A grid operator's line-maintenance team needs to know the real current in overhead conductors where no meter exists. Sending a crew up for a day's reading is slow and risky. The team wants a current sensor that its drone lifts from below, leaves hanging on a live line, and fetches later. It will build the sensors in its own workshop, from work bought locally, and repair them there.

The pilot cannot place the sensor exactly, so the sensor has to guide the line in. It must never drop because its power fails. A charging spark occurs at first contact, and a shower may catch it on the line.

The drone's cradle already exists. It has two upright slots, 377 mm apart between centres. Each takes a tongue 18 mm wide and 7 mm thick, 25 mm deep. A latch pin for an 8 mm eye crosses each slot 16 mm below its mouth.

| Need | Target |
|---|---|
| Volume | 10 a year |
| Parts and bought work | at most €2,500 each |
| Conductor | single, bare, 24 mm |
| Width in which the line is caught | at least 500 mm |
| Mass | at most 2.2 kg |
| Overall width, rotor clearance | at most 650 mm |
| Height at any moment | at most 600 mm |
| Hanging load, with wind | 80 N |
| Snag along the line, at any outermost point that meets it | 20 N |
| Current | to 500 A, in steps of 2 A or finer |
| Measuring time | 8 h |
| Waiting for a late drone, still answering | 3 days |
| Grip without power | kept |
| Release by radio | from 20 m |
| Weather | survives a shower |

---

**1. Guide the line with open Vs, and measure without a core**

A split iron core reads current well, but it must close round the line. With a 500 mm catch it would be far too heavy. I use linear Hall sensors beside the line and leave the catching to light arms. Two Vs stand 332 mm apart, one at each end of a box, so the box hangs level along the line.

**2. Close each V with two short rods, not one bar**

The arms lean 30° and are 318 mm long from the point where their axes meet. The elbows are therefore 2 × 318 × sin 30° = 318 mm apart and 355 mm above the ground. One bar across that gap would stand 355 + 318 = 673 mm high as it swings, over the 600 mm limit. Two rods per V, each reaching 186 mm from its pivot, peak at 541 mm.

- Open, they lean 5° beyond the arms. The mouth is 551 mm and the overall width 579 mm.
- Shut, they cross above the line and slope down 20° past the crossing. Their undersides form a shallow notch that centres the line.
- Each is skewed 2.5°, so a pair passes with about 6 mm between bare tubes.
- The line then lies about 306 mm above the ground, well above the box, so the sensor hangs upright.

**3. Hang on a pawl, not on the motors**

At 80 N each rod carries 20 N. It slopes 20°, so the line presses on it with 20 / cos 20° = 21.3 N, 165 mm along from its elbow: 3.5 N·m. The design weight of 1.7 kg alone asks 3.5 × 16.7 / 80 = 0.73 N·m. A servo small enough for the fork gives 0.25 N·m continuously, so it would overheat, and a flat pack would drop the box. A sprung pawl behind a step on the hub's latch disc takes the load instead. At about 13 mm radius it carries 3.5 / 0.013, or about 270 N, and needs no current.

**4. One servo folds, latches and releases**

A second actuator per elbow would add four servos to the mass and cost. Instead, the wheel drives the rod through a pin in a 25° slot. When the rod is shut the wheel runs on, pushes it home, and a hollow in the pinion's cam lets the pawl drop. Turning back, the cam lifts the pawl first and the slot's end then opens the rod.

| Each of four elbows | N·m |
|---|---|
| Needed: closing spring at most 0.12, rod's weight at most 0.05 | 0.17 |
| Available continuously: 0.147 × 40/22 × 0.95 | 0.25 |
| Available at stall: 0.44 × 40/22 × 0.95 | 0.76 |
| Held by the pawl at 80 N | 3.5 |

The elbow turns on two flanged polymer bushes and an 8 mm stainless pin. At 270 N one bush sees 270 / (8 × 5.5) = 6.1 MPa. The wheel's 173° needs 314.5° of the servo's 315°, while the 25-tooth spline sets the pinion only in steps of 14.4°. With 0.5° to spare, few servos will meet the timing marks and both ends of travel together. Each pinion must therefore be set so that the servo surely reaches the latch, and the open end gives way, by at most (14.4 − 0.5) × 22/40 = 7.6° at the rod. The rod then leans 35 − 7.6 = 27.4°. With its tip centred 177 mm along and 27 mm outward from the pivot, and 7 mm in radius, the mouth is still 2 × (159 + 177 sin 27.4° + 27 cos 27.4° − 7) = 515 mm; marks and ends are to be tested together on the first servo.

**5. Hold the arms between two plates**

A 20 N snag at the rod's end acts 437 mm above the lowest clamp: 8.7 N·m. One thin plate would simply bend. Each tube is clamped between the box's end plate and an outer root plate, 32 mm apart between mid-planes, which turns the moment into a pair of 273 N forces in the plates.

- The 22 × 0.7 mm tube sees 8.2 N·m / 242 mm³ = 34 MPa at the upper root clamp, and about three times that beside its dowel hole.
- The nearer 6 mm root spacer is the hard spot. I estimate 2.8 N·m there, 165 MPa in bending and 345 MPa with screw preload. 7075 yields near 500 MPa, but the notch of the spacer's thread and the longer rods asked for below are not in that sum; both have to be worked out, and then this needs a test.

**6. Put metal only where the load runs**

Arm plates are 2 mm and cheeks 1.5 mm. Floor, back and window frame are 0.8 mm; the lid is 1 mm because it carries the packs. Making floor, back and lid 2 mm thick would add about 0.28 kg and break the mass limit. Carbon plate would be lighter, but aluminium should meet the limit at lower cost and joins the shell electrically where its contact faces are left bare.

**7. Sense, supply and answer**

A Hall board sits in a carrier on each right-hand rod, a little over 60 mm from the seated line. The carriers stand 9 mm proud of their tubes, so each lies on the side away from the other rod; in the 6 mm gap between the two, a longer rod would strike it. There 500 A gives about 2×10⁻⁷ × 500 / 0.065 = 1.5 mT. The ratio of the two readings corrects for a line off its seat.

Two 7.4 V, 2.6 Ah packs serve drives and measuring separately. If the measuring pack fails, the drive pack keeps the controller listening. The radio sits under a clear window in the lid, and the front cover is ASA, because a closed metal box would block it.

**8. Give the spark its own path**

At each elbow the charge runs from the rod's bare strip through bond pin, closing spring, adjuster and spring post to cheek, tube and shell. The circuit meets the shell at one floor stud only. Sensor cable screens end in glands on the end plate.

Servo and latch-sensor leads run inside the lower tubes, past rounded liners. The two sensor cables climb outside, under two ties each, and loop freely round the elbows.

**Making, at ten a year**

- Plates and cheeks: laser-cut 7075, with pin holes reamed. Everything stays flat, so there are no bends or tools to pay for.
- Tubes, rods, clamps, corner blocks: sawn 6061 stock, then drilled or milled.
- Drive blocks, hubs, tips, carriers, strips, liners, tongues, cradles, saddles: printed PA12. Bearing and dowel fits are reamed afterwards.
- Wheels and pinions: turned, milled and hobbed; the pinion's blind spline is rotary-broached. Latch discs: turned and milled. Pins and posts: turned.
- Pawls: laser-cut stainless with reamed eyes. Springs: wound or bent wire.
- Front cover, window, labels, pads: laser-cut sheet.
- Circuit boards: etched FR4, then populated.
- Bought: servos, bushes, packs, switches, sockets, latch sensors, magnets, glands, spacers and fasteners.

**Assembly and service**

1. Build each hub with rod, spring and tip; add carrier or strip.
2. Load the drive block with latch sensor, spring post, adjuster and servo. Fit plain cheek, pawl and pinion.
3. Insert the hub with its rod shut, then latch disc and pivot pin. Open the rod, wind the spring with the adjuster and lay in the wheel by its marks.
4. Add the clamped tube and close the gear cheek.
5. Clamp two arms between each end plate and root plate.
6. Build floor, boards, back and lid; screw on both ends.
7. Plug in the leads through the open front and fit the frame. Plug in the two switches through its windows, then fit the cover.

Eight screws release the cover for charging and access to the plugs.

**Check against the brief**

| Target | Verdict |
|---|---|
| 10 a year | Met: no piece needs a mould or die |
| €2,500 | Not costed: local quotes for parts and bought work, hobbing and printing included, are needed before release; served by aluminium plate, printed parts and one servo per elbow |
| 24 mm conductor | Met: the V's bottom has a 15 mm radius |
| Catch 500 mm | Met: 551 mm, or 515 mm where a servo's spline falls worst |
| 2.2 kg | To be weighed: design weight 1.7 kg, estimate in aluminium 1.94 kg, which leaves 0.26 kg for the pull rings, switches, longer rods and rain protection still to come |
| Width 650 mm | Met: 579 mm |
| Height 600 mm | Met: 541 mm at the highest point of the swing |
| Cradle | Met: tongues 18 × 7 mm, 377 mm apart, free for 25 mm, with 8 mm eyes 25 − 9 = 16 mm below the slots' mouths |
| 80 N hanging | To be tested, above all the printed hubs |
| 20 N snag | To be worked out with the thread's notch and the longer rods, then tested at the root spacers |
| 500 A, 2 A steps | To be calibrated; estimate 550 A and 1.6 A |
| 8 h | To be tested: 2.6 Ah allows 325 mA; the two 5 V rails take at most 250 mA, which leaves 75 mA for the controller |
| 3 days' wait | To be tested: six days at an estimated 15 mA take 2.2 of the drive pack's 2.6 Ah |
| Grip without power | To be tested: a latched pawl needs no current, and a servo of 315° reaches the latch if its pinion is set as in section 4 |
| Radio release, 20 m | To be tested |
| Shower | Not yet met: lid eave and three floor drains, but no seals; each end plate has ten open vents and the servos sit in open blocks, so a coating for the boards and a shield for the servos have to be worked out, then tested |

Weak spots, and what each needs:

- A dead controller, radio, drive pack or servo leaves the sensor on the line until a crew comes. Each pawl needs a pull ring for an insulated pole, used while a second such pole carries the box and the drone, with its rotors, stays away; whether the rod then turns against a dead servo has to be tested. Where the ring hangs, so that neither the line nor a swinging rod can pull it, has to be worked out.
- The drone must not sink before all four latches report. It must carry the weight again before the command to open. Switches at the tongues must cut the servos' supply unless the drone's latch pins are through both eyes, and the pins must stay there until all four latches report and the wheels have turned back far enough to leave the load to the pawls. How a switch feels the pin inside a tongue 7 mm thick, and stays dry, has to be worked out on the drone's cradle. Four needs are still missed: a fetch after a failure, a lock against opening without the drone, a line kept centred, and protection from a shower. The model that follows lacks the pull rings, these switches, the longer rods and the rain protection, and none may be released without all four.
- A line more than about 15 mm off centre stays enclosed, but slides toward an elbow and tilts the box. The rods must reach further past their crossing. How far they reach follows from the drone's drift as it sinks, within the 600 − 541 = 59 mm of height left, and the snag's moment grows with it.

design.py (build123d, millimetres) builds the pieces and their assembly, and ends with product, the parts list, where each made piece names the folder of its shop programs. Its other words: bodies: what moves as one, the first standing still; joins: how the copies of a body hold; joints: a tree, each at 0 in the pose drawn; stops: copies that meet at the end of a range; couples: gears, screws, belts and cables; followers: pushed along until they touch; springs: their two ends; cables: drawn only; order: each copy with the way it comes from, and how far; show: about six seconds of the product at work; yearly: how many are made in a year; spec: the ratings, loads, sizes and flows of such a product; drives: what moves each axis; tools: tool points with their payload. Part 1 of 3:

FILE: design.py
"""Drone-placed current sensor for overhead lines: a box that hangs from the conductor by four folding rods."""
import math

from build123d import *


# ---- Plates and fasteners
PLATE, CHEEK = 2, 1.5
SKIN = 0.8
LID_T = 1                       # it carries the packs, and ties the two Vs together
M4_CLEAR, M3_CLEAR, M3_FREE, M2_CLEAR = 4.3, 3.2, 3.6, 2.2      # M3_FREE: where a hole meets a printed piece or a board
TAPPING_D, TAPPING_PILOT, TAPPING_L = 2.9, 2.3, 9.5
SMALL_D, SMALL_PILOT, SMALL_CLEAR, SMALL_L = 2.2, 1.7, 2.6, 6.5     # the small tapping screw
INSERT_D, INSERT_L = 4, 4       # brass heat-set insert M3x4
BUTTON_HEAD = 1.65              # the box stands on the heads of its floor screws
WINDOW_R = 1.5
LEAD_IN, PRESS = 0.3, 0.02      # PRESS: how far a reamed hole lies under its dowel

# ---- Box
BOX_L, BOX_W, BOX_H = 298, 100, 100     # length between the end plates
CUBE, CUBE_HOLE, CUBE_DEPTH, CUBE_BORE, CUBE_BORE_AT = 14, 11, 8.5, 7, 4.5      # corner blocks, cross-bored for lightness
END_X, MID_X = BOX_L / 2 - CUBE_HOLE, 18
EDGE_Y = BOX_W / 2 - SKIN - CUBE_HOLE
PANEL_SCREWS = [(x, y) for x in (-END_X, -MID_X, MID_X, END_X) for y in (-EDGE_Y, EDGE_Y)]
END_SCREWS = [(y, BOX_H / 2 + z) for y in (-EDGE_Y, EDGE_Y) for z in (-EDGE_Y, EDGE_Y)]
SIDE_WINDOW = [(2.5, -32), (117, -32), (141, -8), (141, 8), (117, 32), (2.5, 32)]
SIDE_WINDOW_R = 8
COVER, COVER_HOLE, PANEL_PLAY = 1.2, 4, 0.3     # the front cover is plastic, which lets the radio out; its holes leave it room to grow in the sun
DRAINS, DRAIN_D = [(x, 0) for x in (-130, 0, 130)], 3       # in the floor
SADDLES, SADDLE_PITCH, SADDLE_SPAN, SADDLES_AT = 5, 11, 24, (-40, -16)      # two rows of screws in the lid
END_VENT_PITCH, END_VENT_Z, END_VENT_ROW_Z = 14, 47, 6
LENS_AT, LENS_L, LENS_W, LENS_T, LENS_LAP = (15, 2), 48, 18, 1.5, 3
LABEL_X, LABEL_L, LABEL_H, LABEL_R, LABEL_T = 78, 100, 70, 10, 0.2
SWITCH_X, SWITCH_BEZEL, SWITCH_RIM, SWITCH_TRACK, SWITCH_TRACK_Z = 16, (14, 40), 2, (11.4, 37.4), 0.8
SLIDER, SLIDER_T, SLIDER_PLAY, GRIP, GRIP_RIBS = (11, 31), 1.4, 0.05, (8, 5), 3     # GRIP: its length and height, at the slider's foot
SWITCH_BODY, SWITCH_DEPTH, SWITCH_TRAVEL, SWITCH_STEM = (11, 35), 12, 6, 4
SWITCH_TABS, SWITCH_TAB_L = 12, 6
GROMMET_HOLE, GROMMET_BORE, GROMMET_D, GROMMET_LIP = 12, 8, 16, 1.5    # the hole passes a lead's plug
LEAD_ENTRY = (0, 64)
SENSOR_ENTRIES = [(-22, 58), (22, 58)]
GLAND_D, GLAND_HOLE, GLAND_THREAD, GLAND_AF, GLAND_HEX, GLAND_L = 8, 8.2, 6, 11, 3, 14      # M8 glands, bodies inside, end the sensor cables' screens on the plate
GLAND_PITCH, GLAND_NUT = 1.25, 2.5
BOND_STUD = (104, -40)          # in the floor; the one point where the circuit's ground meets the shell

# ---- Arms: distances run along the tube from the point where the two tubes' axes meet
LEAN, APEX_Z, ARM = 30, 78, 318
TUBE_D, TUBE_WALL, TUBE_FROM, TUBE_L = 22, 0.7, 54, 220
LINER_BORE, LINER_L, LINER_LIP = 17, 6, 1       # keeps the leads off the tubes' sawn ends
ROOT_GAP, FORK, FORK_W = 30, 33, 38     # between the root plates, between the cheeks, and the width of a horn or cheek
ARM_X = BOX_L / 2 + PLATE + ROOT_GAP / 2
CLAMP_T, CLAMP_BOLTS, CLAMP_PITCH = 5, 31, 28
CLAMP_GAP = 1                   # the slit that the bolts draw shut
CLAMP_PIERCINGS = {ROOT_GAP: ((21, 22), 4), FORK: ((20, 24.5), 5)}      # pitches and diameter, for each width of clamp
DOWEL_D, DOWEL_L = 2, 6         # through a clamp into the tube at each end of an arm: they set its length, and the elbow's axis along the box
ROOT_CLAMP, ELBOW_CLAMP = 58, 47    # the first from the apex, the second from the pivot
HORN_SHOULDER, HORN_END, HORN_TIP = 32, 46, 19      # a plate's end, beyond its first clamp
HORN_WINDOWS = [[(-9, 3), (9, 3), (0, 12)], [(-9, 25), (0, 16), (9, 25)], [(13, 4), (13, 24), (3, 14)], [(-13, 4), (-3, 14), (-13, 24)],
                [(-14, 31.5), (14, 31.5), (7, 42.5), (-7, 42.5)]]
CROTCH_R, WAIST_R, CORNER_R = 15, 20, 3
CROTCH_WINDOW = [(-12, 125), (0, 107), (12, 125)]
ROOT_WINDOWS = [[(3, 103), (35, 103), (18, 125)], [(26, 120), (40, 103), (43, 114)]]
SKIRT_Z, SKIRT_WINDOWS = 72, [[(12, 77), (35, 77), (12, 98)], [(18, 99), (35.5, 83), (45, 83), (45, 99)]]     # the upper end screws and their driver pass the outer ones
SPACERS, SPACER_D, SPACER_SCREW = [(-44, 78), (44, 78)], 6, 4     # a snagged rod bends the nearer one with 2.8 N m: 345 MPa with the screw's preload, where 7075 yields at 500
TONGUE_W, TONGUE_Z, TONGUE_EYE, TONGUE_BOLTS = 18, (42, 106), 8, (80, 98)
TONGUE_T, TONGUE_OFF, TONGUE_FOOT, TONGUE_ROUND, TONGUE_SINK, TONGUE_HEAD_ROOM = 7, 2, 9, 1.5, 4, 6.5      # it stands off the root plate on two round feet
TIE_AT, TIE_W, TIE_T = (126, 219), 2.5, 1.1

# ---- Elbow: x points inward, y along the arm, z along the pivot; angles count inward from the straight arm
OPEN, SHUT = -5, 143
POSE = {"front left": 2, "back left": -5, "front right": 7, "back right": -2}
PIN_D, PIN_PLAY, PIN_PILOT, PILOT_L, PIN_CHAMFER, PIN_SCREW, PIN_THREAD = 8, 0.04, 6, 1.3, 0.2, 4, 10
BUSH_D, BUSH_L, BUSH_FLANGE, BUSH_LIP, BUSH_OVER = 10, 5.5, 15, 1, 0.06     # sold oversize for an H7 seat
END_PLAY, PRINT_PLAY = 0.1, 0.25        # against a machined face, and against a printed one
CHEEK_SLOT, CHEEK_SLOT_Y, CHEEK_HOLE, CHEEK_HOLE_D = (27, 6.5), -40.5, (-15, -15), 2.5
BLOCK_Y, HUB_GAP, HOOD_Z = -37, 0.5, 10
BLOCK_FLOOR = 11.25             # under pawl and pinion
BLOCK_SILL, BLOCK_WINDOW = 5, (-26.5, 8)        # the sill frames the recess in the block's outer face; the window beside it, its place and width
BLOCK_SCREWS = {"plain": [(0, -34), (13, -34)], "gear": [(-13, -34), (13, -34)]}
BLOCK_DOWEL, BLOCK_DOWEL_D, BLOCK_DOWEL_L = (-15, -34), 2.5, 6      # with the spring post, it sets the block to the plain cheek's pivot hole
HUB_R, HUB_Z = 17, (BUSH_LIP + PRINT_PLAY - FORK / 2, HOOD_Z - HUB_GAP)
HUB_RELIEF = 1                  # the hub's front stands back from the block's shoulder, twice as far as both prints can stray
HUB_FRONT = HUB_R - HUB_RELIEF
LUG = BUSH_L - BUSH_LIP
MOUTH_AT, MOUTH_Z = (-9, 8.5), (-8, 4.5)        # the spring's room in the drum: its far corner, and its two faces
TOE_SLOT_X, TOE_SLOT_W = -5, 7                  # the slot round the drum's top, which the spring's toe and its adjuster run in
ROD_D, ROD_WALL, ROD_X, ROD_Z, ROD_Y, ROD_L = 14, 0.8, -27, -3, -15, 192
ROD_SKEW = 2.5                  # degrees toward the plain cheek, so that the rods of a pair pass each other
SOCKET_D, SOCKET_BORE, SOCKET_REAR, SPOT_FACE = 19, 14.25, 11, 0.5
GLUE = 0.2                      # elastic bond line under a strip or carrier, and round a printed plug
TIP_PLUG = 10
SEAT = 165                      # along the rod to where a 24 mm conductor bears, just past the crossing
STRIP_Y, STRIP_L, STRIP_W, STRIP_H = 20, 150, 5, 9.5        # strips lie on the side toward the box's right end, carriers on the side away from the pair's other rod; heights count from the rod's axis
CARRIER_W, CARRIER_H, CARRIER_FOOT, CARRIER_WALL, CARRIER_R = 10, 16, 3, 1.5, 2
CARRIER_OFF, CARRIER_L, CARRIER_ROOM = 1, 114, 98       # its root's offset toward the pivot, its length, and that of its room for board and cable
ROD_SLOT_Y, ROD_SLOT = 88, (18, 5.5)
SLOT_TURN = 75                  # from the rod's inner side toward its carrier
SCREEN_Y = 106                  # under the carrier, a tag joins the cable's screen to the rod
SLEEVE_D, SLEEVE_L = 8, 6       # the cable's bend relief at the socket's rear
COIL_WIRE, COIL_R, COIL_TURNS, COIL_PITCH, COIL_Z = 1.1, 7, 8.35, 1.15, 3.3
COIL_LEG, COIL_DROP, COIL_TOE, COIL_BEND, COIL_PRELOAD = 20, 13.2, 3, 2, 25       # the legs, and the degrees of wind left when shut
ADJUSTER_Z, ADJUSTER_L = -3.3, 20       # an M3 set screw lies along the toe's arc: backed off it meets the free toe, run in it winds the preload
TOE_ROOM = 6.5                          # the block is open to the hub, up to so far inward of the arm's axis
SPRING_POST_D, SPRING_POST_TOP, SPIGOT_D, SPIGOT_L, SPIGOT_PRESS = 5, -0.5, 2.5, CHEEK + LEAD_IN, 0.03       # the adjuster's nut, in line with the pawl pin and pressed into the plain cheek
LEG_HOLE, LEG_MOUTH, LEG_ROOM = 2, 2, 2.5       # the spring's straight leg bears on this mouth, and has room behind it
LEG_SCREW_X, LEG_SCREW_L = -17.5, 8     # a set screw in a brass insert clamps the leg on the bond pin
BOND_PIN_D, BOND_PIN_L, BOND_PIN_BORE, BOND_PIN_FROM = 2, 12, 1.2, 5.5      # a spring pin, driven through the hub into the rod's wall, to so far from its axis

# ---- Elbow drive and latch
MODULE, WHEEL_TEETH, PINION_TEETH, BACKLASH = 0.8, 40, 22, 0.1
RATIO = WHEEL_TEETH / PINION_TEETH
MESH_ANGLE, GEAR_Z, GEAR_T, GEAR_ROOM = -98, 13.5, 2.7, 0.6
DISC_TOP, ARBOR_D, ARBOR_L, ARBOR_BORE, JOURNAL_D, JOURNAL_PLAY = FORK / 2 - BUSH_LIP - PRINT_PLAY, 11, 17, 8.5, 12.5, 0.12
DISC_BOLT_R, DISC_BOLTS, COUNTERSINK, PINION_SINK = 10, 3, 6.7, 4.5
FLANGE_ROOM, FLANGE_DEEP = 15.6, 1.1        # the wheel is recessed for the flange of the bush
LATCH_R, NOTCH_R, NOSE_R, STEP_ANGLE, CUTTER_R = 14, 11.2, 12, -95, 1.1
STOP_ANGLE, STOP_W, STOP_R = 0, 6, 15.2         # the disc's lug meets the block as the rod shuts: the only stop there
STOP_RIB = 11                   # the lug meets the end of this rib, which runs straight down inside the hood to the block's shoulder
LATCH_PLAY = 3                  # degrees that the shut rod lifts before it bears on the pawl: more than the printed stop strays
SERVO, SERVO_SHAFT, SERVO_BASE = (23, 12, 27.5), 6, -16.3        # Feetech STS3032; it stands across the fork
SERVO_DOME, SERVO_DOME_H, DOME_PLAY = 11.9, 3.5, 0.1            # the round boss under its spline centres it in a reamed bore
SERVO_LUGS, SERVO_LUG_Z, SERVO_LUG_T, SERVO_LUG_PITCH = 32, 18.5, 1.5, 28.5
SERVO_BOOT, SERVO_BOOT_L = 5, 0.5
DRIVER_ROOM = 6                 # down to each lug's screw
SPLINE_D, SPLINE_ROOT, SPLINE_TEETH, SPLINE_L, SPLINE_THREAD = 4.95, 4.5, 25, 3, 5      # 25-tooth servo spline, tapped M2
LEAD_X, LEAD_Z, LEAD_WAY, WIRE_D, WIRE_PITCH = -7, -6, 4.6, 1.1, 1.3
CAM_Z, CAM_R = 11.4, 7.4
CAM_LOW = 4.1                   # the hollow's floor: a dwell that keeps the pawl down from PARK to OVERRUN
CAM_RAMP = [(CAM_LOW, 19), (5.8, 37), (CAM_R, 55)]      # radius and angle
CAM_FALL = [(CAM_R, 320), (CAM_LOW, 344)]
DOG_D, DOG_L, DOG_R, DOG_ANGLE, DOG_SLOT = 3, 6, 11, 180, 3.3
OVERRUN = 25                    # the wheel turns on by this, until the slot's far end has pushed the rod home to SHUT
PARK = 19                       # then it goes back to this, where the hanging rod meets the pawl 3 degrees before the dog would meet the slot's end
TIMING, MARK_D, WHEEL_MARK_R, PINION_MARK_R = -1, 1.5, 13.2, 5.6    # at this angle of the elbow, a marked tooth stands in a marked gap
PAWL_R, PAWL_ANGLE, PAWL_Z, PAWL_T, PAWL_PLAY, PAWL_EYE, NOSE_T = 21, -44, 11.3, 2, 0.4, 3, 2.4
TAIL_L, TAIL_ANGLE, TAIL_R, KNEE, KNEE_R = 19.7, 223.6, 1.5, (-8.8, -12.7), 2
PAWL_PIN_D, PAWL_PIN_DEEP, PAWL_COLLAR = 4, 6, 5.5
RETURN_D, RETURN_WIRE, RETURN_L, RETURN_FREE, RETURN_ARM = 2.5, 0.25, 4.5, 8, 10.5
MAGNET_D, MAGNET_L, MAGNET_HOLE = 2, 2, 2.1     # in the pawl's knee, its south pole toward the latch sensor
LATCH_SENSOR, LATCH_SENSOR_PAST = (4, 3, 1.5), 1.1      # a Hall switch in TO-92S, so far past the latched magnet that only a dropped pawl trips it

# ---- Electrics
PCB = 1.6
BOARD_X, BOARD_Y, BOARD_LIFT, BOARD_SPACER_AF = 72, -7, 20, 5.5
BOARD_L, BOARD_W, BOARD_HOLES = 96, 56, (88, 48)
SADDLE, SADDLE_WAY = (6, 30, 8), (16, 6)        # each holds the loom to the lid
RADIO_AT, RADIO_L, RADIO_W, RADIO_DROP = (35, -7.5), 60, 30, 5
RADIO_HOLES, RADIO_HOLE_D = [(x, y) for x in (-5, 25) for y in (-10.5, 10.5)], 2.7
HALL_L, HALL_W, HALL_T, HALL_Y = 19, 7, 0.8, 104
HALL_Z = 10.9                   # it stands on edge against the carrier's wall, and faces along the conductor's field
PACK, PACK_X, PACK_PLAY, CRADLE_WALL, CRADLE_SCREWS, CRADLE_RIB = (37, 68, 19), 97, 0.5, 1.5, 46, 5
PAD, PAD_T, PAD_SQUEEZED = (20, 60), 3, 2
# Each series of sockets: pitch, rows, width, height with its plug in, amperes, grams a way
SERIES = {"JST PH": (2, 1, 4.5, 8, 2, 0.12), "JST XH": (2.5, 1, 5.75, 9.8, 3, 0.25), "JST VH": (3.96, 1, 8.5, 16.5, 10, 0.7), "Molex Mini-Fit Jr": (4.2, 2, 9.6, 24, 9, 0.7)}
ROW_PITCH = 5.5
# No two sockets of a board take the same plug unless their pins are alike
SOCKET_KINDS = {"Supply socket": ("JST VH", 2), "Stop socket": ("JST VH", 3), "Latch socket": ("JST PH", 3), "Lead socket": ("JST XH", 3), "Switch socket": ("JST XH", 4),
                "Link socket": ("JST XH", 5), "Report socket": ("JST XH", 7), "Trunk socket": ("Molex Mini-Fit Jr", 6)}
# Each socket: its kind, and the middle of its pins on the board
DRIVE_SOCKETS = {"J1": ("Supply", 30, 23), "J2": ("Link", 30, -22), "J3": ("Lead", -32, -22), "J4": ("Lead", -32, 22), "J5": ("Lead", 12, -22), "J6": ("Lead", 12, 22), "J7": ("Stop", 31, -1.5),
                 "J8": ("Report", -9, 22), "J9": ("Latch", -41, -13.5), "J10": ("Latch", -41, 13.5), "J11": ("Latch", -41, -4.5), "J12": ("Latch", -41, 4.5)}
MEASURING_SOCKETS = {"J1": ("Supply", -30, 23), "J2": ("Trunk", -31, -20.5), "J3": ("Link", -10, -22), "J4": ("Lead", 30, -22), "J5": ("Lead", 30, 22), "J6": ("Switch", -38, 13.5),
                     "J7": ("Report", -10, -14)}
RADIO_SOCKETS = {"J1": ("Link", 10, -8)}
PACK_PLUS, PACK_MINUS = 2, 1    # pins of the pack's plug, on both boards
CHARGE_SOCKET, CHARGE_PITCH, CHARGE_PIN_HOLE = (10.2, 5.2, 10), 5, 2.7      # XT30
VH_PIN_HOLE = 1.7
DRIVE_CHARGE_AT, MEASURING_CHARGE_AT = (-10, -22), (11, -22)        # just behind the frame's windows
BOND_PAD, TAG_T, TAG_TAIL = (43, -16.5), 0.4, 7
SENSOR_CABLE_D = 4.5
CABLE_ON_TUBE = (TUBE_D + SENSOR_CABLE_D) / 2 + 0.1


def polar(r, angle, about=(0, 0)):
    return (about[0] + r * math.cos(math.radians(angle)), about[1] + r * math.sin(math.radians(angle)))


def turned(point, angle, about=(0, 0)):
    """The point turned round the origin, then moved to about."""
    return polar(point[1], angle + 90, polar(point[0], angle, about))


def mirrored(points):
    return [(-x, y) for x, y in reversed(points)]


def along_arm(across, distance):
    """A point of the root plates, from its distance along the tube and outward of it."""
    return turned((across, distance), -LEAN, (0, APEX_Z))


SERVO_AT = polar(MODULE * (WHEEL_TEETH + PINION_TEETH) / 2, MESH_ANGLE)
PAWL_AT = polar(PAWL_R, PAWL_ANGLE)
SPAN = math.dist(PAWL_AT, SERVO_AT)
TOWARD_CAM = math.degrees(math.atan2(SERVO_AT[1] - PAWL_AT[1], SERVO_AT[0] - PAWL_AT[0])) % 360
PAWL_LIFT = TOWARD_CAM + math.degrees(math.acos((SPAN**2 + TAIL_L**2 - (CAM_R + TAIL_R) ** 2) / (2 * SPAN * TAIL_L))) - TAIL_ANGLE
FOLLOWER = polar(TAIL_L, TAIL_ANGLE, PAWL_AT)
CAM_LATCHED = math.degrees(math.atan2(FOLLOWER[1] - SERVO_AT[1], FOLLOWER[0] - SERVO_AT[0]))
PAWL_BACK = math.degrees(math.atan2(KNEE[1], KNEE[0]) + math.acos((PAWL_EYE - KNEE_R) / math.hypot(*KNEE))) + PAWL_LIFT    # the way that the lifted pawl's back faces
RETURN_AT = turned((PAWL_EYE, -RETURN_ARM), PAWL_BACK, PAWL_AT)
RETURN_SEAT = Plane((*RETURN_AT, PAWL_Z + RETURN_D / 2 + 0.15), z_dir=(*polar(1, PAWL_BACK), 0)).location
KNEE_FALL = math.degrees(math.atan2(KNEE[1], KNEE[0])) - 90       # the way that the knee moves as the pawl drops
LATCH_SENSOR_AT = (*polar(LATCH_SENSOR_PAST, KNEE_FALL, turned(KNEE, 0, PAWL_AT)), BLOCK_FLOOR - PRINT_PLAY - LATCH_SENSOR[2])
LEG_HOLE_Y = COIL_R - (LEG_HOLE - COIL_WIRE) / 2       # the wound leg bears on the side that closes the rod
BOND_PIN_Y, BOND_PIN_UP = turned((COIL_R - (COIL_WIRE + BOND_PIN_D) / 2, COIL_Z - ROD_Z), ROD_SKEW)
BOND_PIN_RISE = math.degrees(math.atan2(BOND_PIN_UP, LEG_SCREW_X - ROD_X))
ROD_AXIS = Pos(ROD_X, 0, ROD_Z) * Rot(-ROD_SKEW, 0, 0)      # in the hub; y runs along the rod
BOND_PIN = ROD_AXIS * Pos(0, BOND_PIN_Y) * Rot(0, 90 - BOND_PIN_RISE, 0)        # from the rod's axis, to pass under the spring's leg
ROD_SCREW = ROD_AXIS * Pos(0, 0, SPOT_FACE - SOCKET_D / 2) * Rot(180, 0, 0)     # the seat of its head
SOCKET_END = Pos(ROD_X, -HUB_R, ROD_Z + HUB_R * math.tan(math.radians(ROD_SKEW))) * Rot(-90, 0, 0)
COIL_CLOCK = 90 - 360 * COIL_TURNS      # the spring lies so turned in the hub
TOE_AT = turned((COIL_R, -COIL_DROP), COIL_CLOCK)
SERVO_MIDDLE = (SERVO_AT[0] - SERVO_SHAFT + SERVO[0] / 2, SERVO_AT[1])
SERVO_SCREWS = [(SERVO_MIDDLE[0] + side * SERVO_LUG_PITCH / 2, SERVO_AT[1]) for side in (-1, 1)]
SERVO_TOP, SERVO_SEAT = SERVO_BASE + SERVO[2], SERVO_BASE + SERVO_LUG_Z + SERVO_LUG_T
DISC_T, CAM_T, SPLINE_DEEP = GEAR_Z - END_PLAY - HUB_Z[1], GEAR_Z - CAM_Z, SERVO_TOP + SPLINE_L - CAM_Z
HALF_BOLTS = CLAMP_BOLTS / 2
CLAMP_HOLES = [(x, y) for y in (0, CLAMP_PITCH) for x in (-HALF_BOLTS, HALF_BOLTS)]
DOWEL_HOLES = (ROOT_CLAMP + CLAMP_PITCH - TUBE_FROM, ARM - ELBOW_CLAMP - CLAMP_PITCH - TUBE_FROM)       # along the tube, under its two inner clamps


def pinion_angle(elbow):
    """A gap of the pinion faces a tooth of the wheel."""
    return MESH_ANGLE + 180 + (MESH_ANGLE + elbow) * RATIO + 180 / PINION_TEETH


CAM_PHASE = (CAM_LATCHED - pinion_angle(SHUT + OVERRUN)) % 360     # the hollow meets the pawl's tail at the end of the overrun
WHEEL_MARK, PINION_MARK = polar(WHEEL_MARK_R, MESH_ANGLE + TIMING), polar(PINION_MARK_R, MESH_ANGLE + 180 - pinion_angle(TIMING))
UP = (Align.CENTER, Align.CENTER, Align.MIN)
DOWN = (Align.CENTER, Align.CENTER, Align.MAX)


# ---- Shared sketches
def windows(outlines, radius=WINDOW_R):
    with BuildSketch() as sketch:
        for outline in outlines:
            Polygon(*outline, align=None)
        fillet(sketch.vertices(), radius)
    return sketch.sketch


def holes(places, diameter=M3_CLEAR):
    with BuildSketch() as sketch:
        with Locations(*places):
            Circle(diameter / 2)
    return sketch.sketch


def grid(size):
    return [(x, y) for x in (-size[0] / 2, size[0] / 2) for y in (-size[1] / 2, size[1] / 2)]


def corners_at(sketch, *points):
    return [v for v in sketch.vertices() if any(math.dist((v.X, v.Y), p) < 0.01 for p in points)]


def root_outline(bottom):
    """The V of a root plate, with a horn for each tube."""
    lean, half = math.radians(LEAN), FORK_W / 2
    waist = along_arm(half, (BOX_W / 2 - half * math.cos(lean)) / math.sin(lean))
    crotch = (0, APEX_Z + half / math.sin(lean))
    horn = [along_arm(half, ROOT_CLAMP + HORN_SHOULDER), along_arm(HORN_TIP / 2, ROOT_CLAMP + HORN_END),
            along_arm(-HORN_TIP / 2, ROOT_CLAMP + HORN_END), along_arm(-half, ROOT_CLAMP + HORN_SHOULDER)]
    side = [(BOX_W / 2, bottom), waist, *horn]
    with BuildSketch() as sketch:
        Polygon(*side, crotch, *mirrored(side), align=None)
        fillet(corners_at(sketch, crotch), CROTCH_R)
        fillet(corners_at(sketch, waist, *mirrored([waist])), WAIST_R)
        fillet(corners_at(sketch, *horn, *mirrored(horn)), CORNER_R)
        fillet(corners_at(sketch, side[0], *mirrored(side[:1])), CORNER_R if bottom else 1)
    return sketch.sketch


ROOT_BOLTS = [(side * y, z) for side in (-1, 1) for y, z in (along_arm(x, ROOT_CLAMP + d) for x, d in CLAMP_HOLES)]


def root_windows(*more):
    one_side = [[along_arm(x, ROOT_CLAMP + d) for x, d in w] for w in HORN_WINDOWS] + ROOT_WINDOWS + list(more)
    return windows([CROTCH_WINDOW, *one_side, *map(mirrored, one_side)])


def gear_outline(teeth):
    """Involute teeth of 20 degrees, one of them on +x."""
    pitch = MODULE * teeth / 2
    base, root, tip = pitch * math.cos(math.radians(20)), pitch - 1.25 * MODULE, pitch + MODULE
    involute = lambda r: math.tan(a := math.acos(min(base / r, 1))) - a
    half = lambda r: math.degrees((math.pi * MODULE / 2 - BACKLASH) / (2 * pitch) + involute(pitch) - involute(r))
    with BuildSketch() as sketch:
        with BuildLine():
            for k in range(teeth):
                middle = 360 * k / teeth
                for side in (-1, 1):
                    ThreePointArc(*[polar(r, middle + side * half(r)) for r in (root, pitch, tip)])
                Line(polar(tip, middle - half(tip)), polar(tip, middle + half(tip)))
                Line(polar(root, middle + half(root)), polar(root, middle + 360 / teeth - half(root)))
        make_face()
    return sketch.sketch


def spline_points():
    return [polar((SPLINE_ROOT if k % 2 else SPLINE_D) / 2, 180 * k / SPLINE_TEETH) for k in range(2 * SPLINE_TEETH)]


def hull(*circles):
    """Two circles (centre, radius) and the straight tangents between them."""
    (a, ra), (b, rb) = circles
    way = math.degrees(math.atan2(b[1] - a[1], b[0] - a[0]))
    spread = math.degrees(math.acos((ra - rb) / math.dist(a, b)))
    with BuildSketch() as sketch:
        with BuildLine():
            ThreePointArc(polar(ra, way + spread, a), polar(ra, way + 180, a), polar(ra, way - spread, a))
            Line(polar(ra, way - spread, a), polar(rb, way - spread, b))
            ThreePointArc(polar(rb, way - spread, b), polar(rb, way, b), polar(rb, way + spread, b))
            Line(polar(rb, way + spread, b), polar(ra, way + spread, a))
        make_face()
    return sketch.sketch


def round_edges(part, radius, z=None):
    return [e for e in part.edges().filter_by(GeomType.CIRCLE) if abs(e.radius - radius) < 0.001 and (z is None or abs(e.arc_center.Z - z) < 0.001)]


# ---- Box
BOARD_SCREWS = [(side * BOARD_X + x, BOARD_Y + y) for side in (-1, 1) for x, y in grid(BOARD_HOLES)]
CRADLE_HOLES = [(side * PACK_X + x, 0) for side in (-1, 1) for x in (-CRADLE_SCREWS / 2, CRADLE_SCREWS / 2)]
RADIO_SCREWS = [(RADIO_AT[0] + x, RADIO_AT[1] + y) for x, y in RADIO_HOLES]
SADDLE_PLACES = [(SADDLES_AT[0] + (k - (SADDLES - 1) / 2) * SADDLE_PITCH, SADDLES_AT[1]) for k in range(SADDLES)]
SADDLE_SCREWS = [(x, y + side * SADDLE_SPAN / 2) for x, y in SADDLE_PLACES for side in (-1, 1)]


def make_floor():
    with BuildPart() as floor:
        Box(BOX_L, BOX_W, SKIN, align=UP)
        extrude(holes(PANEL_SCREWS + [BOND_STUD]), SKIN, mode=Mode.SUBTRACT)
        extrude(holes(BOARD_SCREWS, M3_FREE), SKIN, mode=Mode.SUBTRACT)
        extrude(holes(DRAINS, DRAIN_D), SKIN, mode=Mode.SUBTRACT)
    return floor.part


def make_lid():
    """Its front edge is an eave over the cover. A screw or the window shuts each of its holes."""
    with BuildPart() as lid:
        with BuildSketch():
            with Locations((0, -COVER / 2)):
                Rectangle(BOX_L, BOX_W + COVER)
            with Locations(LENS_AT):
                SlotOverall(LENS_L - 2 * LENS_LAP, LENS_W - 2 * LENS_LAP, rotation=90, mode=Mode.SUBTRACT)
        extrude(amount=LID_T)
        extrude(holes(PANEL_SCREWS), LID_T, mode=Mode.SUBTRACT)
        extrude(holes(CRADLE_HOLES, M3_FREE), LID_T, mode=Mode.SUBTRACT)
        extrude(holes(RADIO_SCREWS, RADIO_HOLE_D), LID_T, mode=Mode.SUBTRACT)
        extrude(holes(SADDLE_SCREWS, SMALL_CLEAR), LID_T, mode=Mode.SUBTRACT)
    return lid.part


def make_back_plate():
    with BuildPart() as plate:
        Box(BOX_L - PANEL_PLAY, BOX_H - 2 * SKIN - PANEL_PLAY, SKIN, align=UP)
        extrude(holes(PANEL_SCREWS), SKIN, mode=Mode.SUBTRACT)
    return plate.part


def make_window_frame():
    """The front wall. With the cover off, plugs and charge sockets are reached through it."""
    with BuildPart() as frame:
        add(make_back_plate())
        with BuildSketch() as window:
            Polygon(*SIDE_WINDOW, align=None)
            fillet(corners_at(window, *SIDE_WINDOW[1:-1]), SIDE_WINDOW_R)
            fillet(corners_at(window, SIDE_WINDOW[0], SIDE_WINDOW[-1]), WINDOW_R)
            mirror(about=Plane.YZ)
        extrude(amount=SKIN, dir=(0, 0, 1), mode=Mode.SUBTRACT)
    return frame.part


def make_front_cover():
    """Shuts the frame's windows for work on the line, under the frame's own eight screws. It carries both labels and both switches."""
    with BuildPart() as cover:
        with BuildSketch():
            with Locations((0, -BOX_H / 2)):
                Rectangle(BOX_L, BOX_H - SKIN - PANEL_PLAY, align=(Align.CENTER, Align.MIN))
            with GridLocations(2 * SWITCH_X, 0, 2, 1):
                RectangleRounded(SWITCH_BODY[0] + PANEL_PLAY, SWITCH_BODY[1] + PANEL_PLAY, WINDOW_R, mode=Mode.SUBTRACT)
        extrude(amount=COVER)
        extrude(holes(PANEL_SCREWS, COVER_HOLE), COVER, mode=Mode.SUBTRACT)
    return cover.part


def make_end_plate():
    with BuildPart() as plate:
        extrude(root_outline(0), PLATE)
        extrude(root_windows(), PLATE, mode=Mode.SUBTRACT)
        extrude(holes(ROOT_BOLTS + END_SCREWS), PLATE, mode=Mode.SUBTRACT)
        extrude(holes(SPACERS, M4_CLEAR), PLATE, mode=Mode.SUBTRACT)
        extrude(holes([LEAD_ENTRY], GROMMET_HOLE), PLATE, mode=Mode.SUBTRACT)
        with BuildSketch():
            with Locations((0, END_VENT_Z)), GridLocations(2 * EDGE_Y, END_VENT_PITCH, 2, 3):
                Circle(M3_CLEAR / 2)
            with Locations((0, END_VENT_ROW_Z)), GridLocations(END_VENT_PITCH, 0, 4, 1):
                Circle(M3_CLEAR / 2)
        extrude(amount=PLATE, mode=Mode.SUBTRACT)
    return plate.part


def make_sensor_end_plate():
    with BuildPart() as plate:
        add(make_end_plate())
        extrude(holes(SENSOR_ENTRIES, GLAND_HOLE), PLATE, mode=Mode.SUBTRACT)
    return plate.part


def make_corner_block():
    """Its three seating faces meet at the origin."""
    with BuildPart() as block:
        Box(CUBE, CUBE, CUBE, align=Align.MIN)
        for seat in (Plane.XY, Plane.YZ, Plane.ZX):
            with Locations(seat * Pos(CUBE_HOLE, CUBE_HOLE)):
                Cylinder(3 / 2, CUBE_DEPTH, align=UP, mode=Mode.SUBTRACT)
        with Locations(*[seat * Pos(CUBE_BORE_AT, CUBE_BORE_AT, CUBE) for seat in (Plane.XY, Plane.YZ)]):
            Hole(CUBE_BORE / 2)
    return block.part


def make_lamp_window():
    with BuildPart() as lens:
        with BuildSketch():
            SlotOverall(LENS_L, LENS_W, rotation=90)
        extrude(amount=LENS_T)
    return lens.part


def make_label():
    with BuildPart() as label:
        with BuildSketch():
            RectangleRounded(LABEL_L, LABEL_H, LABEL_R)
        extrude(amount=LABEL_T)
    return label.part


# ---- Arms
TONGUE_HOLES = [(0, z) for z in TONGUE_BOLTS]


def make_root_plate():
    with BuildPart() as plate:
        extrude(root_outline(SKIRT_Z), PLATE)
        extrude(root_windows(*SKIRT_WINDOWS), PLATE, mode=Mode.SUBTRACT)
        extrude(holes(ROOT_BOLTS), PLATE, mode=Mode.SUBTRACT)
        extrude(holes(TONGUE_HOLES), PLATE, mode=Mode.SUBTRACT)
        extrude(holes(SPACERS, M4_CLEAR), PLATE, mode=Mode.SUBTRACT)
    return plate.part


def make_docking_tongue():
    """The box rides in the drone's cradle. The tongue's straight flanks go 25 deep into a slot there, which keeps the robot upright; a latch pin through the eye only holds it down."""
    low, high = TONGUE_Z
    with BuildPart() as tongue:
        with BuildSketch(Plane.XY.offset(TONGUE_OFF)):
            with Locations((0, (low + high) / 2)):
                SlotOverall(high - low, TONGUE_W, rotation=90)
            with Locations((0, low + TONGUE_W / 2)):
                Circle(TONGUE_EYE / 2, mode=Mode.SUBTRACT)
        extrude(amount=TONGUE_T)
        fillet(tongue.edges().filter_by(Plane.XY), TONGUE_ROUND)
        extrude(holes(TONGUE_HOLES, TONGUE_FOOT), TONGUE_OFF)
        with Locations(*[(*p, TONGUE_OFF + TONGUE_T) for p in TONGUE_HOLES]):
            CounterBoreHole(M3_FREE / 2, TONGUE_HEAD_ROOM / 2, TONGUE_SINK)
    return tongue.part


def slit_clamp(width):
    """A slit collar: the tube lies along z, and a plate on each y face."""
    pitches, piercing = CLAMP_PIERCINGS[width]
    with BuildPart() as clamp:
        Box(FORK_W, width, CLAMP_T)
        Hole(TUBE_D / 2)
        chamfer(round_edges(clamp, TUBE_D / 2), LEAD_IN)
        Box(FORK_W, CLAMP_GAP, CLAMP_T, align=(Align.MIN, Align.CENTER, Align.CENTER), mode=Mode.SUBTRACT)
        with Locations(Plane.XZ), GridLocations(CLAMP_BOLTS, 0, 2, 1):
            Cylinder(M3_CLEAR / 2, width, mode=Mode.SUBTRACT)
        with GridLocations(*pitches, 2, 2):
            Hole(piercing / 2)
        with Locations(Plane.ZX):
            Cylinder((DOWEL_D - PRESS) / 2, width, align=UP, mode=Mode.SUBTRACT)
    return clamp.part


def make_tube_clamp():
    return slit_clamp(ROOT_GAP)


def make_elbow_clamp():
    return slit_clamp(FORK)


def make_lower_tube():
    with BuildPart() as tube:
        with BuildSketch():
            Circle(TUBE_D / 2)
            Circle(TUBE_D / 2 - TUBE_WALL, mode=Mode.SUBTRACT)
        extrude(amount=TUBE_L)
        with Locations(*[Pos(0, 0, z) * Plane.ZX.location for z in DOWEL_HOLES]):
            Cylinder(DOWEL_D / 2, TUBE_D, align=UP, mode=Mode.SUBTRACT)
    return tube.part


def make_tube_liner():
    """z = 0 is the tube's end."""
    plug = TUBE_D / 2 - TUBE_WALL - GLUE
    with BuildPart() as liner:
        Cylinder(TUBE_D / 2, LINER_LIP, align=UP)
        Cylinder(plug, LINER_L, align=DOWN)
        Hole(LINER_BORE / 2)
        fillet(round_edges(liner, LINER_BORE / 2), 0.5)
        chamfer(round_edges(liner, plug, -LINER_L), LEAD_IN)
    return liner.part


def cheek(screws):
    below_pivot = lambda points: [(-x, -ELBOW_CLAMP - d) for x, d in points]
    end = below_pivot([(FORK_W / 2, HORN_SHOULDER), (HORN_TIP / 2, HORN_END), (-HORN_TIP / 2, HORN_END), (-FORK_W / 2, HORN_SHOULDER)])
    with BuildPart() as plate:
        with BuildSketch() as outline:
            Polygon((-FORK_W / 2, 0), *end, (FORK_W / 2, 0), align=None)
            fillet(corners_at(outline, *end), CORNER_R)
            Circle(FORK_W / 2)
            Circle(PIN_PILOT / 2, mode=Mode.SUBTRACT)
            with Locations((0, CHEEK_SLOT_Y)):
                RectangleRounded(*CHEEK_SLOT, 2.5, mode=Mode.SUBTRACT)
        extrude(amount=CHEEK)
        extrude(windows([below_pivot(w) for w in HORN_WINDOWS]), CHEEK, mode=Mode.SUBTRACT)
        extrude(holes(below_pivot(CLAMP_HOLES)), CHEEK, mode=Mode.SUBTRACT)
        extrude(holes(screws, TAPPING_D + 2 * PRINT_PLAY), CHEEK, mode=Mode.SUBTRACT)
        extrude(holes([CHEEK_HOLE], CHEEK_HOLE_D), CHEEK, mode=Mode.SUBTRACT)
    return plate.part


def make_plain_cheek():
    with BuildPart() as plate:
        add(cheek(BLOCK_SCREWS["plain"]))
        extrude(holes([BLOCK_DOWEL], BLOCK_DOWEL_D - PRESS), CHEEK, mode=Mode.SUBTRACT)
        extrude(holes([PAWL_AT], SPIGOT_D), CHEEK, mode=Mode.SUBTRACT)
    return plate.part


def make_gear_cheek():
    with BuildPart() as plate:
        add(cheek(BLOCK_SCREWS["gear"]))
        extrude(holes([PAWL_AT], PAWL_PIN_D), CHEEK, mode=Mode.SUBTRACT)
    return plate.part


def make_drive_block():
    """Holds servo, pinion and pawl, stops the rod at both ends, and hoods the wheel. Servo and pinion show in the recesses of its outer face, servo and pawl in those of its inner face."""
    half, room, bay = FORK_W / 2, HUB_R + HUB_GAP, SERVO[1] + 2 * PRINT_PLAY
    lug_end, case_end = (SERVO_MIDDLE[0] - length / 2 - PRINT_PLAY for length in (SERVO_LUGS, SERVO[0]))
    shoulder = lambda x, normal: (x, (HUB_R - x * math.cos(math.radians(normal))) / math.sin(math.radians(normal)))
    open_face, shut_face = -90 - OPEN, 90 - SHUT
    knee, tail = turned(KNEE, PAWL_LIFT, PAWL_AT), polar(TAIL_L, TAIL_ANGLE + PAWL_LIFT, PAWL_AT)
    with BuildPart() as block:
        with BuildSketch(Plane.XY.offset(-FORK / 2)):
            Polygon((-half, BLOCK_Y), (half, BLOCK_Y), shoulder(half, shut_face), polar(HUB_R, shut_face), polar(HUB_R, open_face), shoulder(-half, open_face), align=None)
            Circle(room, mode=Mode.SUBTRACT)
        extrude(amount=FORK / 2 + HOOD_Z)
        with BuildSketch(Plane.XY.offset(HOOD_Z)):      # hood
            Circle(half)
            Rectangle(FORK_W, -BLOCK_Y, align=(Align.CENTER, Align.MAX))
            Circle(room, mode=Mode.SUBTRACT)
        extrude(amount=FORK / 2 - HOOD_Z)
        with BuildSketch(Plane.XY.offset(BLOCK_FLOOR)):     # room for pinion and pawl, open to both faces
            with Locations(SERVO_AT):
                Circle(MODULE * (PINION_TEETH / 2 + 1) + GEAR_ROOM)
            with Locations((SERVO_AT[0], BLOCK_WINDOW[0])):
                Rectangle(half, BLOCK_WINDOW[1], align=(Align.MAX, Align.CENTER))
            with Locations(PAWL_AT):
                Rectangle(half, 2 * (PAWL_EYE + HUB_GAP), align=(Align.MIN, Align.CENTER))
            add(hull((PAWL_AT, PAWL_EYE + HUB_GAP), (knee, KNEE_R + HUB_GAP)))
            add(hull((knee, KNEE_R + HUB_GAP), (tail, TAIL_R + 2 * HUB_GAP)))
            Polygon((-9, -10), (-9, -22), knee, PAWL_AT, (PAWL_AT[0], -8), align=None)
        extrude(amount=FORK / 2 - BLOCK_FLOOR, dir=(0, 0, 1), mode=Mode.SUBTRACT)
        with BuildSketch(Plane.XY.offset(HOOD_Z)), Locations(Rot(0, 0, STOP_ANGLE) * Pos(STOP_R, 0)):
            Rectangle(room - STOP_R + LEAD_IN, STOP_RIB, align=(Align.MIN, Align.MAX))
        extrude(amount=PAWL_Z + PAWL_T - HOOD_Z)
        with BuildSketch(Plane.XY.offset(-FORK / 2)):       # the servo's bay, up to the seat of its lugs; it is open to the inner face and to the spring's toe
            with Locations((lug_end, SERVO_AT[1] - bay / 2)):
                Rectangle(FORK_W, bay, align=Align.MIN)
                Rectangle(TOE_ROOM - lug_end, 2 * bay, align=Align.MIN)
        extrude(amount=FORK / 2 + SERVO_SEAT, mode=Mode.SUBTRACT)
        with Locations((-half, SERVO_AT[1] - bay / 2, SERVO_SEAT)):     # recess of the outer face
            Box(half, 2 * bay, FORK / 2 + SERVO_SEAT - BLOCK_SILL, align=(Align.MIN, Align.MIN, Align.MAX), mode=Mode.SUBTRACT)
        with BuildSketch(Plane.XY.offset(SERVO_SEAT)), Locations((case_end, SERVO_AT[1] - bay / 2)):        # the top of its case
            Rectangle(SERVO[0] + 2 * PRINT_PLAY, bay, align=Align.MIN)
            Rectangle(TOE_ROOM - case_end, 2 * bay, align=Align.MIN)
        extrude(amount=SERVO_TOP - SERVO_DOME_H + PRINT_PLAY - SERVO_SEAT, mode=Mode.SUBTRACT)
        with Locations((LEAD_X, SERVO_AT[1], LEAD_Z)):      # notch for its lead
            Box(half, -BLOCK_Y, LEAD_WAY, align=(Align.MAX, Align.MAX, Align.CENTER), mode=Mode.SUBTRACT)
        with Locations(Plane.YZ.offset(half) * Pos(PAWL_AT[1], ADJUSTER_Z)):
            Hole(3 / 2 + PRINT_PLAY, half)
        with Locations(Pos(*LATCH_SENSOR_AT) * Pos(0, LATCH_SENSOR[1] / 2)):        # the latch sensor slides in under the pawl
            Box(LATCH_SENSOR[0] + 2 * PRINT_PLAY, -BLOCK_Y, LATCH_SENSOR[2] + PRINT_PLAY, align=(Align.CENTER, Align.MAX, Align.MIN), mode=Mode.SUBTRACT)
        with Locations((*SERVO_AT, BLOCK_FLOOR)):       # the servo's bore, reamed in one jig with the holes of pawl pin, spring post and dowel
            Hole((SERVO_DOME + DOME_PLAY) / 2, 2 * SERVO_DOME_H)
            Cylinder(CAM_R + GEAR_ROOM, PRINT_PLAY, align=DOWN, mode=Mode.SUBTRACT)       # the cam runs clear of the floor
        with Locations(*[(*p, SERVO_SEAT) for p in SERVO_SCREWS]):
            Cylinder(SMALL_PILOT / 2, SMALL_L - SERVO_LUG_T + 0.5, align=UP, mode=Mode.SUBTRACT)
            Cylinder(DRIVER_ROOM / 2, FORK, align=DOWN, mode=Mode.SUBTRACT)
        with Locations((*PAWL_AT, BLOCK_FLOOR)):
            CounterSinkHole(PAWL_PIN_D / 2, PAWL_PIN_D / 2 + LEAD_IN, PAWL_PIN_DEEP + 1, 90)
        with Locations(Pos(*PAWL_AT, -FORK / 2) * Rot(180, 0, 0)):
            CounterSinkHole(SPRING_POST_D / 2, SPRING_POST_D / 2 + LEAD_IN, FORK / 2 + SPRING_POST_TOP + 1, 90)
        with Locations(Pos(*BLOCK_DOWEL, -FORK / 2) * Rot(180, 0, 0)):
            CounterSinkHole(BLOCK_DOWEL_D / 2, BLOCK_DOWEL_D / 2 + LEAD_IN, BLOCK_DOWEL_L, 90)
        with Locations(RETURN_SEAT):
            Cylinder(RETURN_D / 2 + 0.2, RETURN_L, align=UP, mode=Mode.SUBTRACT)
        with Locations(*[(*p, -FORK / 2) for p in BLOCK_SCREWS["plain"]]):
            Cylinder(TAPPING_PILOT / 2, TAPPING_L, align=UP, mode=Mode.SUBTRACT)
        with Locations(*[(*p, FORK / 2) for p in BLOCK_SCREWS["gear"]]):
            Cylinder(TAPPING_PILOT / 2, TAPPING_L, align=DOWN, mode=Mode.SUBTRACT)
    return block.part

def make_hub():
    """A drum that fills the fork beside the hood, with the rod's socket over its middle. The spring goes in by the mouth at its rear."""
    low, high = HUB_Z
    socket = (ROD_X, ROD_Z)
    flank = lambda z, side: polar(SOCKET_D / 2, math.degrees(math.atan2(z - ROD_Z, -HUB_R - ROD_X) + side * math.acos(SOCKET_D / 2 / math.dist(socket, (-HUB_R, z)))), socket)
    with BuildPart() as hub:
        with BuildSketch(Plane.XZ.offset(HUB_R)):
            Polygon(flank(low, -1), (-HUB_R, low), (0, low), (0, high), (-HUB_R, high), flank(high, 1), align=None)
            with Locations(socket):
                Circle(SOCKET_D / 2)
        extrude(amount=HUB_R + HUB_FRONT, dir=(0, 1, 0))
        with Locations((0, -HUB_RELIEF / 2, low)):
            Cylinder((HUB_R + HUB_FRONT) / 2, high - low, align=UP)
        with Locations((*MOUTH_AT, MOUTH_Z[0])):
            Box(2 * HUB_R, 2 * HUB_R, MOUTH_Z[1] - MOUTH_Z[0], align=(Align.MIN, Align.MAX, Align.MIN), mode=Mode.SUBTRACT)
        with Locations((TOE_SLOT_X, 0, MOUTH_Z[0])):
            Box(2 * HUB_R, HUB_R, TOE_SLOT_W, align=Align.MIN, mode=Mode.SUBTRACT)
        with Locations(Plane.YZ.offset(MOUTH_AT[0]) * Pos(LEG_HOLE_Y, COIL_Z)):
            Cylinder(LEG_HOLE / 2, LEG_MOUTH, align=DOWN, mode=Mode.SUBTRACT)
        with Locations(Plane.YZ.offset(MOUTH_AT[0] - LEG_MOUTH) * Pos(COIL_R, COIL_Z)):
            Cylinder(LEG_ROOM / 2, COIL_LEG + MOUTH_AT[0] - LEG_MOUTH + 0.5, align=DOWN, mode=Mode.SUBTRACT)
        with Locations(BOND_PIN):
            Cylinder(BOND_PIN_D / 2, -ROD_X, align=UP, mode=Mode.SUBTRACT)
        with Locations(Pos(LEG_SCREW_X, HUB_FRONT, COIL_Z) * Rot(-90, 0, 0)):
            CounterBoreHole(M3_CLEAR / 2, INSERT_D / 2, INSERT_L + 1, HUB_FRONT - COIL_R)
        with Locations(Pos(0, 0, low) * Rot(180, 0, 0)):
            CounterSinkHole(BUSH_D / 2, BUSH_D / 2 + LEAD_IN, MOUTH_Z[0] - low, 90)
        with Locations((0, 0, high)):
            CounterSinkHole(ARBOR_D / 2, ARBOR_D / 2 + LEAD_IN, high - MOUTH_Z[1], 90)
            with PolarLocations(DISC_BOLT_R, DISC_BOLTS):
                Hole(INSERT_D / 2, LUG + 0.5)
        with Locations(ROD_AXIS * Pos(0, HUB_R) * Rot(-90, 0, 0)):
            CounterSinkHole(SOCKET_BORE / 2, SOCKET_BORE / 2 + HUB_RELIEF + 0.5, HUB_R - ROD_Y, 90)
        with Locations(ROD_AXIS * Pos(0, ROD_Y) * Rot(90, 0, 0)):       # the rod stops in the drill's cone, which keeps the cable off its sawn end
            Cone(SOCKET_BORE / 2, 0, SOCKET_BORE / 2 / math.tan(math.radians(118 / 2)), align=UP, mode=Mode.SUBTRACT)
        with Locations(SOCKET_END * Rot(180, 0, 0)):
            CounterSinkHole(SOCKET_REAR / 2, SOCKET_REAR / 2 + LEAD_IN, HUB_R, 90)
        with Locations(ROD_SCREW):
            Hole(M3_CLEAR / 2, SOCKET_D / 2)
            Cylinder(3, 3, align=UP, mode=Mode.SUBTRACT)
    return hub.part


def rod_tube(turn):
    """Along z from its rear end; the screw's hole faces -y, and the bond pin's rises from -x, less the turn."""
    with BuildPart() as rod:
        with BuildSketch():
            Circle(ROD_D / 2)
            Circle(ROD_D / 2 - ROD_WALL, mode=Mode.SUBTRACT)
        extrude(amount=ROD_L)
        with Locations(Rot(0, 0, -turn) * Plane.XZ.location * Pos(0, -ROD_Y)):
            Cylinder(TAPPING_PILOT / 2, ROD_D, align=UP, mode=Mode.SUBTRACT)
        with Locations(Rot(0, 0, -turn - 90 - BOND_PIN_RISE) * Plane.XZ.location * Pos(0, BOND_PIN_Y - ROD_Y)):
            Cylinder(BOND_PIN_D / 2, ROD_D, align=UP, mode=Mode.SUBTRACT)
    return rod.part


def make_sensor_rod():
    with BuildPart() as rod:
        add(rod_tube(SLOT_TURN))
        with BuildSketch(Plane.YZ), Locations((0, ROD_SLOT_Y - ROD_Y)):     # the cable leaves for the carrier
            SlotOverall(*ROD_SLOT, rotation=90)
        extrude(amount=-ROD_D, mode=Mode.SUBTRACT)
        with Locations(Plane.YZ * Pos(0, SCREEN_Y - ROD_Y)):
            Cylinder(SMALL_PILOT / 2, ROD_D, align=DOWN, mode=Mode.SUBTRACT)
    return rod.part


def make_rod():
    return rod_tube(0)


def make_tip():
    plug = ROD_D / 2 - ROD_WALL - GLUE
    with BuildPart() as tip:
        with BuildSketch(Plane.XZ):
            with BuildLine():
                Polyline((0, ROD_D / 2), (0, -TIP_PLUG), (plug - 0.5, -TIP_PLUG), (plug, 0.5 - TIP_PLUG), (plug, 0), (ROD_D / 2, 0))
                CenterArc((0, 0), ROD_D / 2, 0, 90)
            make_face()
        revolve(axis=Axis.Z)
    return tip.part


def make_edge_strip():
    """A rubbing strip for the rods that carry no sensor. The rod's axis is z."""
    with BuildPart() as strip:
        Box(STRIP_W, STRIP_H, STRIP_L, align=(Align.CENTER, Align.MIN, Align.MIN))
        fillet(strip.faces().sort_by(Axis.Y)[-1].edges(), 1)
        Cylinder(ROD_D / 2 + GLUE, STRIP_L, align=UP, mode=Mode.SUBTRACT)
    return strip.part


# Where a carrier's middle line starts on its rod, whose axis is z and whose inner side faces -x. y points away from the rod
CARRIER_ROOT = Pos(-CARRIER_OFF, 0, STRIP_Y) * Rot(0, 0, 180)


def make_sensor_carrier():
    """A slim channel, bonded along the rod over its cable slot."""
    with BuildPart() as channel:
        with BuildSketch(Plane.YZ):
            Polygon((CARRIER_FOOT, 0), (CARRIER_H, 0), (CARRIER_H, CARRIER_L), (CARRIER_FOOT, CARRIER_L), align=None)
        extrude(amount=CARRIER_W / 2, both=True)
        fillet([e for e in channel.edges() if abs(e.center().X) > CARRIER_W / 4 and e.center().Y > STRIP_H - 1 and 0 < e.center().Z < CARRIER_L - 1], CARRIER_R)
        with Locations((0, CARRIER_H - CARRIER_WALL, CARRIER_WALL)):
            Box(CARRIER_W - 2 * CARRIER_WALL, CARRIER_H - CARRIER_FOOT - 2 * CARRIER_WALL, CARRIER_ROOM, align=(Align.CENTER, Align.MAX, Align.MIN), mode=Mode.SUBTRACT)
        with Locations(CARRIER_ROOT.inverse()):
            Cylinder(ROD_D / 2 + GLUE, ROD_L, align=UP, mode=Mode.SUBTRACT)
    return channel.part


def make_pivot_pin():
    with BuildPart() as pin:
        Cylinder((PIN_D - PIN_PLAY) / 2, FORK)
        Cylinder((PIN_PILOT - PIN_PLAY) / 2, FORK + 2 * PILOT_L)
        chamfer(round_edges(pin, (PIN_D - PIN_PLAY) / 2), PIN_CHAMFER)
        chamfer([e for e in round_edges(pin, (PIN_PILOT - PIN_PLAY) / 2) if abs(e.arc_center.Z) > FORK / 2 + PILOT_L / 2], PIN_CHAMFER)
        for end in (Rot(0, 0, 0), Rot(180, 0, 0)):
            with Locations(end * Pos(0, 0, FORK / 2 + PILOT_L)):
                Cylinder(PIN_SCREW / 2, PIN_THREAD, align=DOWN, mode=Mode.SUBTRACT)
    return pin.part


def make_closing_spring():
    """The toe bears on the adjuster and the straight leg is clamped on the rod's bond pin, so the spring is also the elbow's bonding strap."""
    with BuildPart() as spring:
        with BuildLine() as path:
            coil = Helix(COIL_PITCH, COIL_TURNS * COIL_PITCH, COIL_R, center=(0, 0, COIL_Z - COIL_TURNS * COIL_PITCH))
            Line(coil @ 1, coil @ 1 + Vector(turned((0, COIL_LEG), 360 * COIL_TURNS)))
            knee = coil @ 0 - Vector(0, COIL_DROP, 0)
            FilletPolyline(knee + Vector(0, 0, COIL_BEND + COIL_TOE), knee, coil @ 0, radius=COIL_BEND)
        wire = Wire(path.edges())
        with BuildSketch(Plane(wire @ 0, z_dir=wire % 0)):
            Circle(COIL_WIRE / 2)
        sweep(path=wire)
    return spring.part


def make_spring_post():
    """z = 0 is the plain cheek's inner face. It centres the block, is the adjuster's nut, and bonds the spring to the cheek."""
    body, spigot, length = (SPRING_POST_D - PRESS) / 2, (SPIGOT_D + SPIGOT_PRESS) / 2, FORK / 2 + SPRING_POST_TOP
    with BuildPart() as post:
        Cylinder(body, length, align=UP)
        Cylinder(spigot, SPIGOT_L, align=DOWN)
        chamfer(round_edges(post, body, length) + round_edges(post, spigot, -SPIGOT_L), LEAD_IN)
        with Locations(Plane.YZ * Pos(0, FORK / 2 + ADJUSTER_Z)):
            Cylinder(3 / 2, 2 * SPRING_POST_D, mode=Mode.SUBTRACT)
    return post.part


# ---- Elbow drive and latch
def make_latch_disc():
    """Carries the latch's step, the stop lug, the spring's arbor and the wheel's journal. z = 0 lies on the hub."""
    top, arbor, journal = DISC_TOP - HUB_Z[1], (ARBOR_D - PIN_PLAY) / 2, (JOURNAL_D - JOURNAL_PLAY) / 2
    with BuildPart() as latch:
        Cylinder(arbor, ARBOR_L, align=DOWN)
        with BuildSketch() as outline:
            with Locations(Rot(0, 0, STOP_ANGLE + SHUT)):
                Rectangle(HUB_R, STOP_W, align=(Align.MIN, Align.MIN))
            Circle(HUB_R, mode=Mode.INTERSECT)
            Circle(LATCH_R)
            fillet(corners_at(outline, *[turned((math.sqrt(LATCH_R**2 - y**2), y), STOP_ANGLE + SHUT) for y in (0, STOP_W)]), CUTTER_R)
            with Locations(Rot(0, 0, STEP_ANGLE + SHUT) * Pos(NOTCH_R, 0)):
                RectangleRounded(LATCH_R, LATCH_R, CUTTER_R, align=(Align.MIN, Align.MIN), mode=Mode.SUBTRACT)
        extrude(amount=DISC_T, dir=(0, 0, 1))
        with Locations((0, 0, DISC_T)):
            with PolarLocations(DISC_BOLT_R, DISC_BOLTS):
                CounterSinkHole(M3_CLEAR / 2, COUNTERSINK / 2, DISC_T, 90)
            with Locations(polar(DOG_R, DOG_ANGLE)):
                Hole((DOG_D - PRESS) / 2)
        Cylinder(journal, top, align=UP)
        chamfer(round_edges(latch, arbor, -ARBOR_L) + round_edges(latch, journal, top), LEAD_IN)
        with Locations((0, 0, top)):
            Hole(ARBOR_BORE / 2)
            CounterSinkHole(BUSH_D / 2, BUSH_D / 2 + LEAD_IN, BUSH_L, 90)
    return latch.part


def make_wheel():
    """Runs on the latch disc. One end of its slot draws the rod open by the dog, the other pushes it home. The blind timing mark faces the gear cheek."""
    slack = math.degrees((DOG_SLOT - DOG_D) / 2 / DOG_R)
    with BuildPart() as wheel:
        extrude(gear_outline(WHEEL_TEETH), GEAR_T, dir=(0, 0, 1))
        with Locations((0, 0, GEAR_T)):
            CounterBoreHole(JOURNAL_D / 2, FLANGE_ROOM / 2, FLANGE_DEEP)
        chamfer(round_edges(wheel, JOURNAL_D / 2, 0), LEAD_IN)
        with BuildSketch():
            SlotArc(Edge.make_circle(DOG_R, start_angle=DOG_ANGLE + slack, end_angle=DOG_ANGLE + OVERRUN - slack), DOG_SLOT)
        extrude(amount=GEAR_T, dir=(0, 0, 1), mode=Mode.SUBTRACT)
        with Locations((*WHEEL_MARK, GEAR_T)):
            Hole(MARK_D / 2, GEAR_T / 2)
    return wheel.part


def make_pinion():
    """Sits on the servo's spline. Under its teeth is the cam, whose one hollow lets the pawl drop."""
    ramp, fall = [[polar(r, angle + CAM_PHASE) for r, angle in flank] for flank in (CAM_RAMP, CAM_FALL)]
    with BuildPart() as pinion:
        with BuildSketch() as lobe:
            with BuildLine():
                ThreePointArc(*ramp)
                ThreePointArc(ramp[-1], polar(CAM_R, CAM_PHASE + 180), fall[0])
                Line(*fall)
                ThreePointArc(fall[1], polar(CAM_LOW, CAM_PHASE), ramp[0])
            make_face()
            fillet(corners_at(lobe, fall[1], ramp[0]), CUTTER_R)
        extrude(amount=CAM_T, dir=(0, 0, 1))
        extrude(Pos(0, 0, CAM_T) * gear_outline(PINION_TEETH), GEAR_T, dir=(0, 0, 1))
        with BuildSketch():
            Polygon(*spline_points(), align=None)
        extrude(amount=SPLINE_DEEP, mode=Mode.SUBTRACT)
        with Locations((0, 0, CAM_T + GEAR_T)):
            CounterSinkHole(M2_CLEAR / 2, PINION_SINK / 2, counter_sink_angle=90)
        with Locations(PINION_MARK):
            Hole(MARK_D / 2)
    return pinion.part


def make_pawl():
    """Drawn latched, about its pin: the nose is a strut in line with the pin, the tail rides on the cam."""
    on_step = lambda r, run: turned((r, run), STEP_ANGLE + LATCH_PLAY, (-PAWL_AT[0], -PAWL_AT[1]))
    reach = PAWL_R * math.sin(math.radians(PAWL_ANGLE - STEP_ANGLE - LATCH_PLAY))
    nose = [on_step(NOSE_R, 0), on_step(NOSE_R + NOSE_T, 0), on_step(NOSE_R + NOSE_T + 1, reach), on_step(NOSE_R + 0.5, reach)]
    with BuildPart() as pawl:
        with BuildSketch() as outline:
            Polygon(*nose, align=None)
            add(hull(((0, 0), PAWL_EYE), (KNEE, KNEE_R)))
            add(hull((KNEE, KNEE_R), (polar(TAIL_L, TAIL_ANGLE), TAIL_R)))
            fillet([v for v in outline.vertices() if v.X < 0 and v.Y > -PAWL_EYE and math.hypot(v.X, v.Y) < 2 * PAWL_EYE], CUTTER_R)
            fillet(outline.vertices().sort_by_distance((KNEE[0] - KNEE_R, KNEE[1] + KNEE_R, 0))[0], CUTTER_R)
            fillet(corners_at(outline, nose[0], nose[1]), 0.4)
            Circle(PAWL_PIN_D / 2, mode=Mode.SUBTRACT)
            with Locations(KNEE):
                Circle(MAGNET_HOLE / 2, mode=Mode.SUBTRACT)
        extrude(amount=PAWL_T, dir=(0, 0, 1))
    return pawl.part
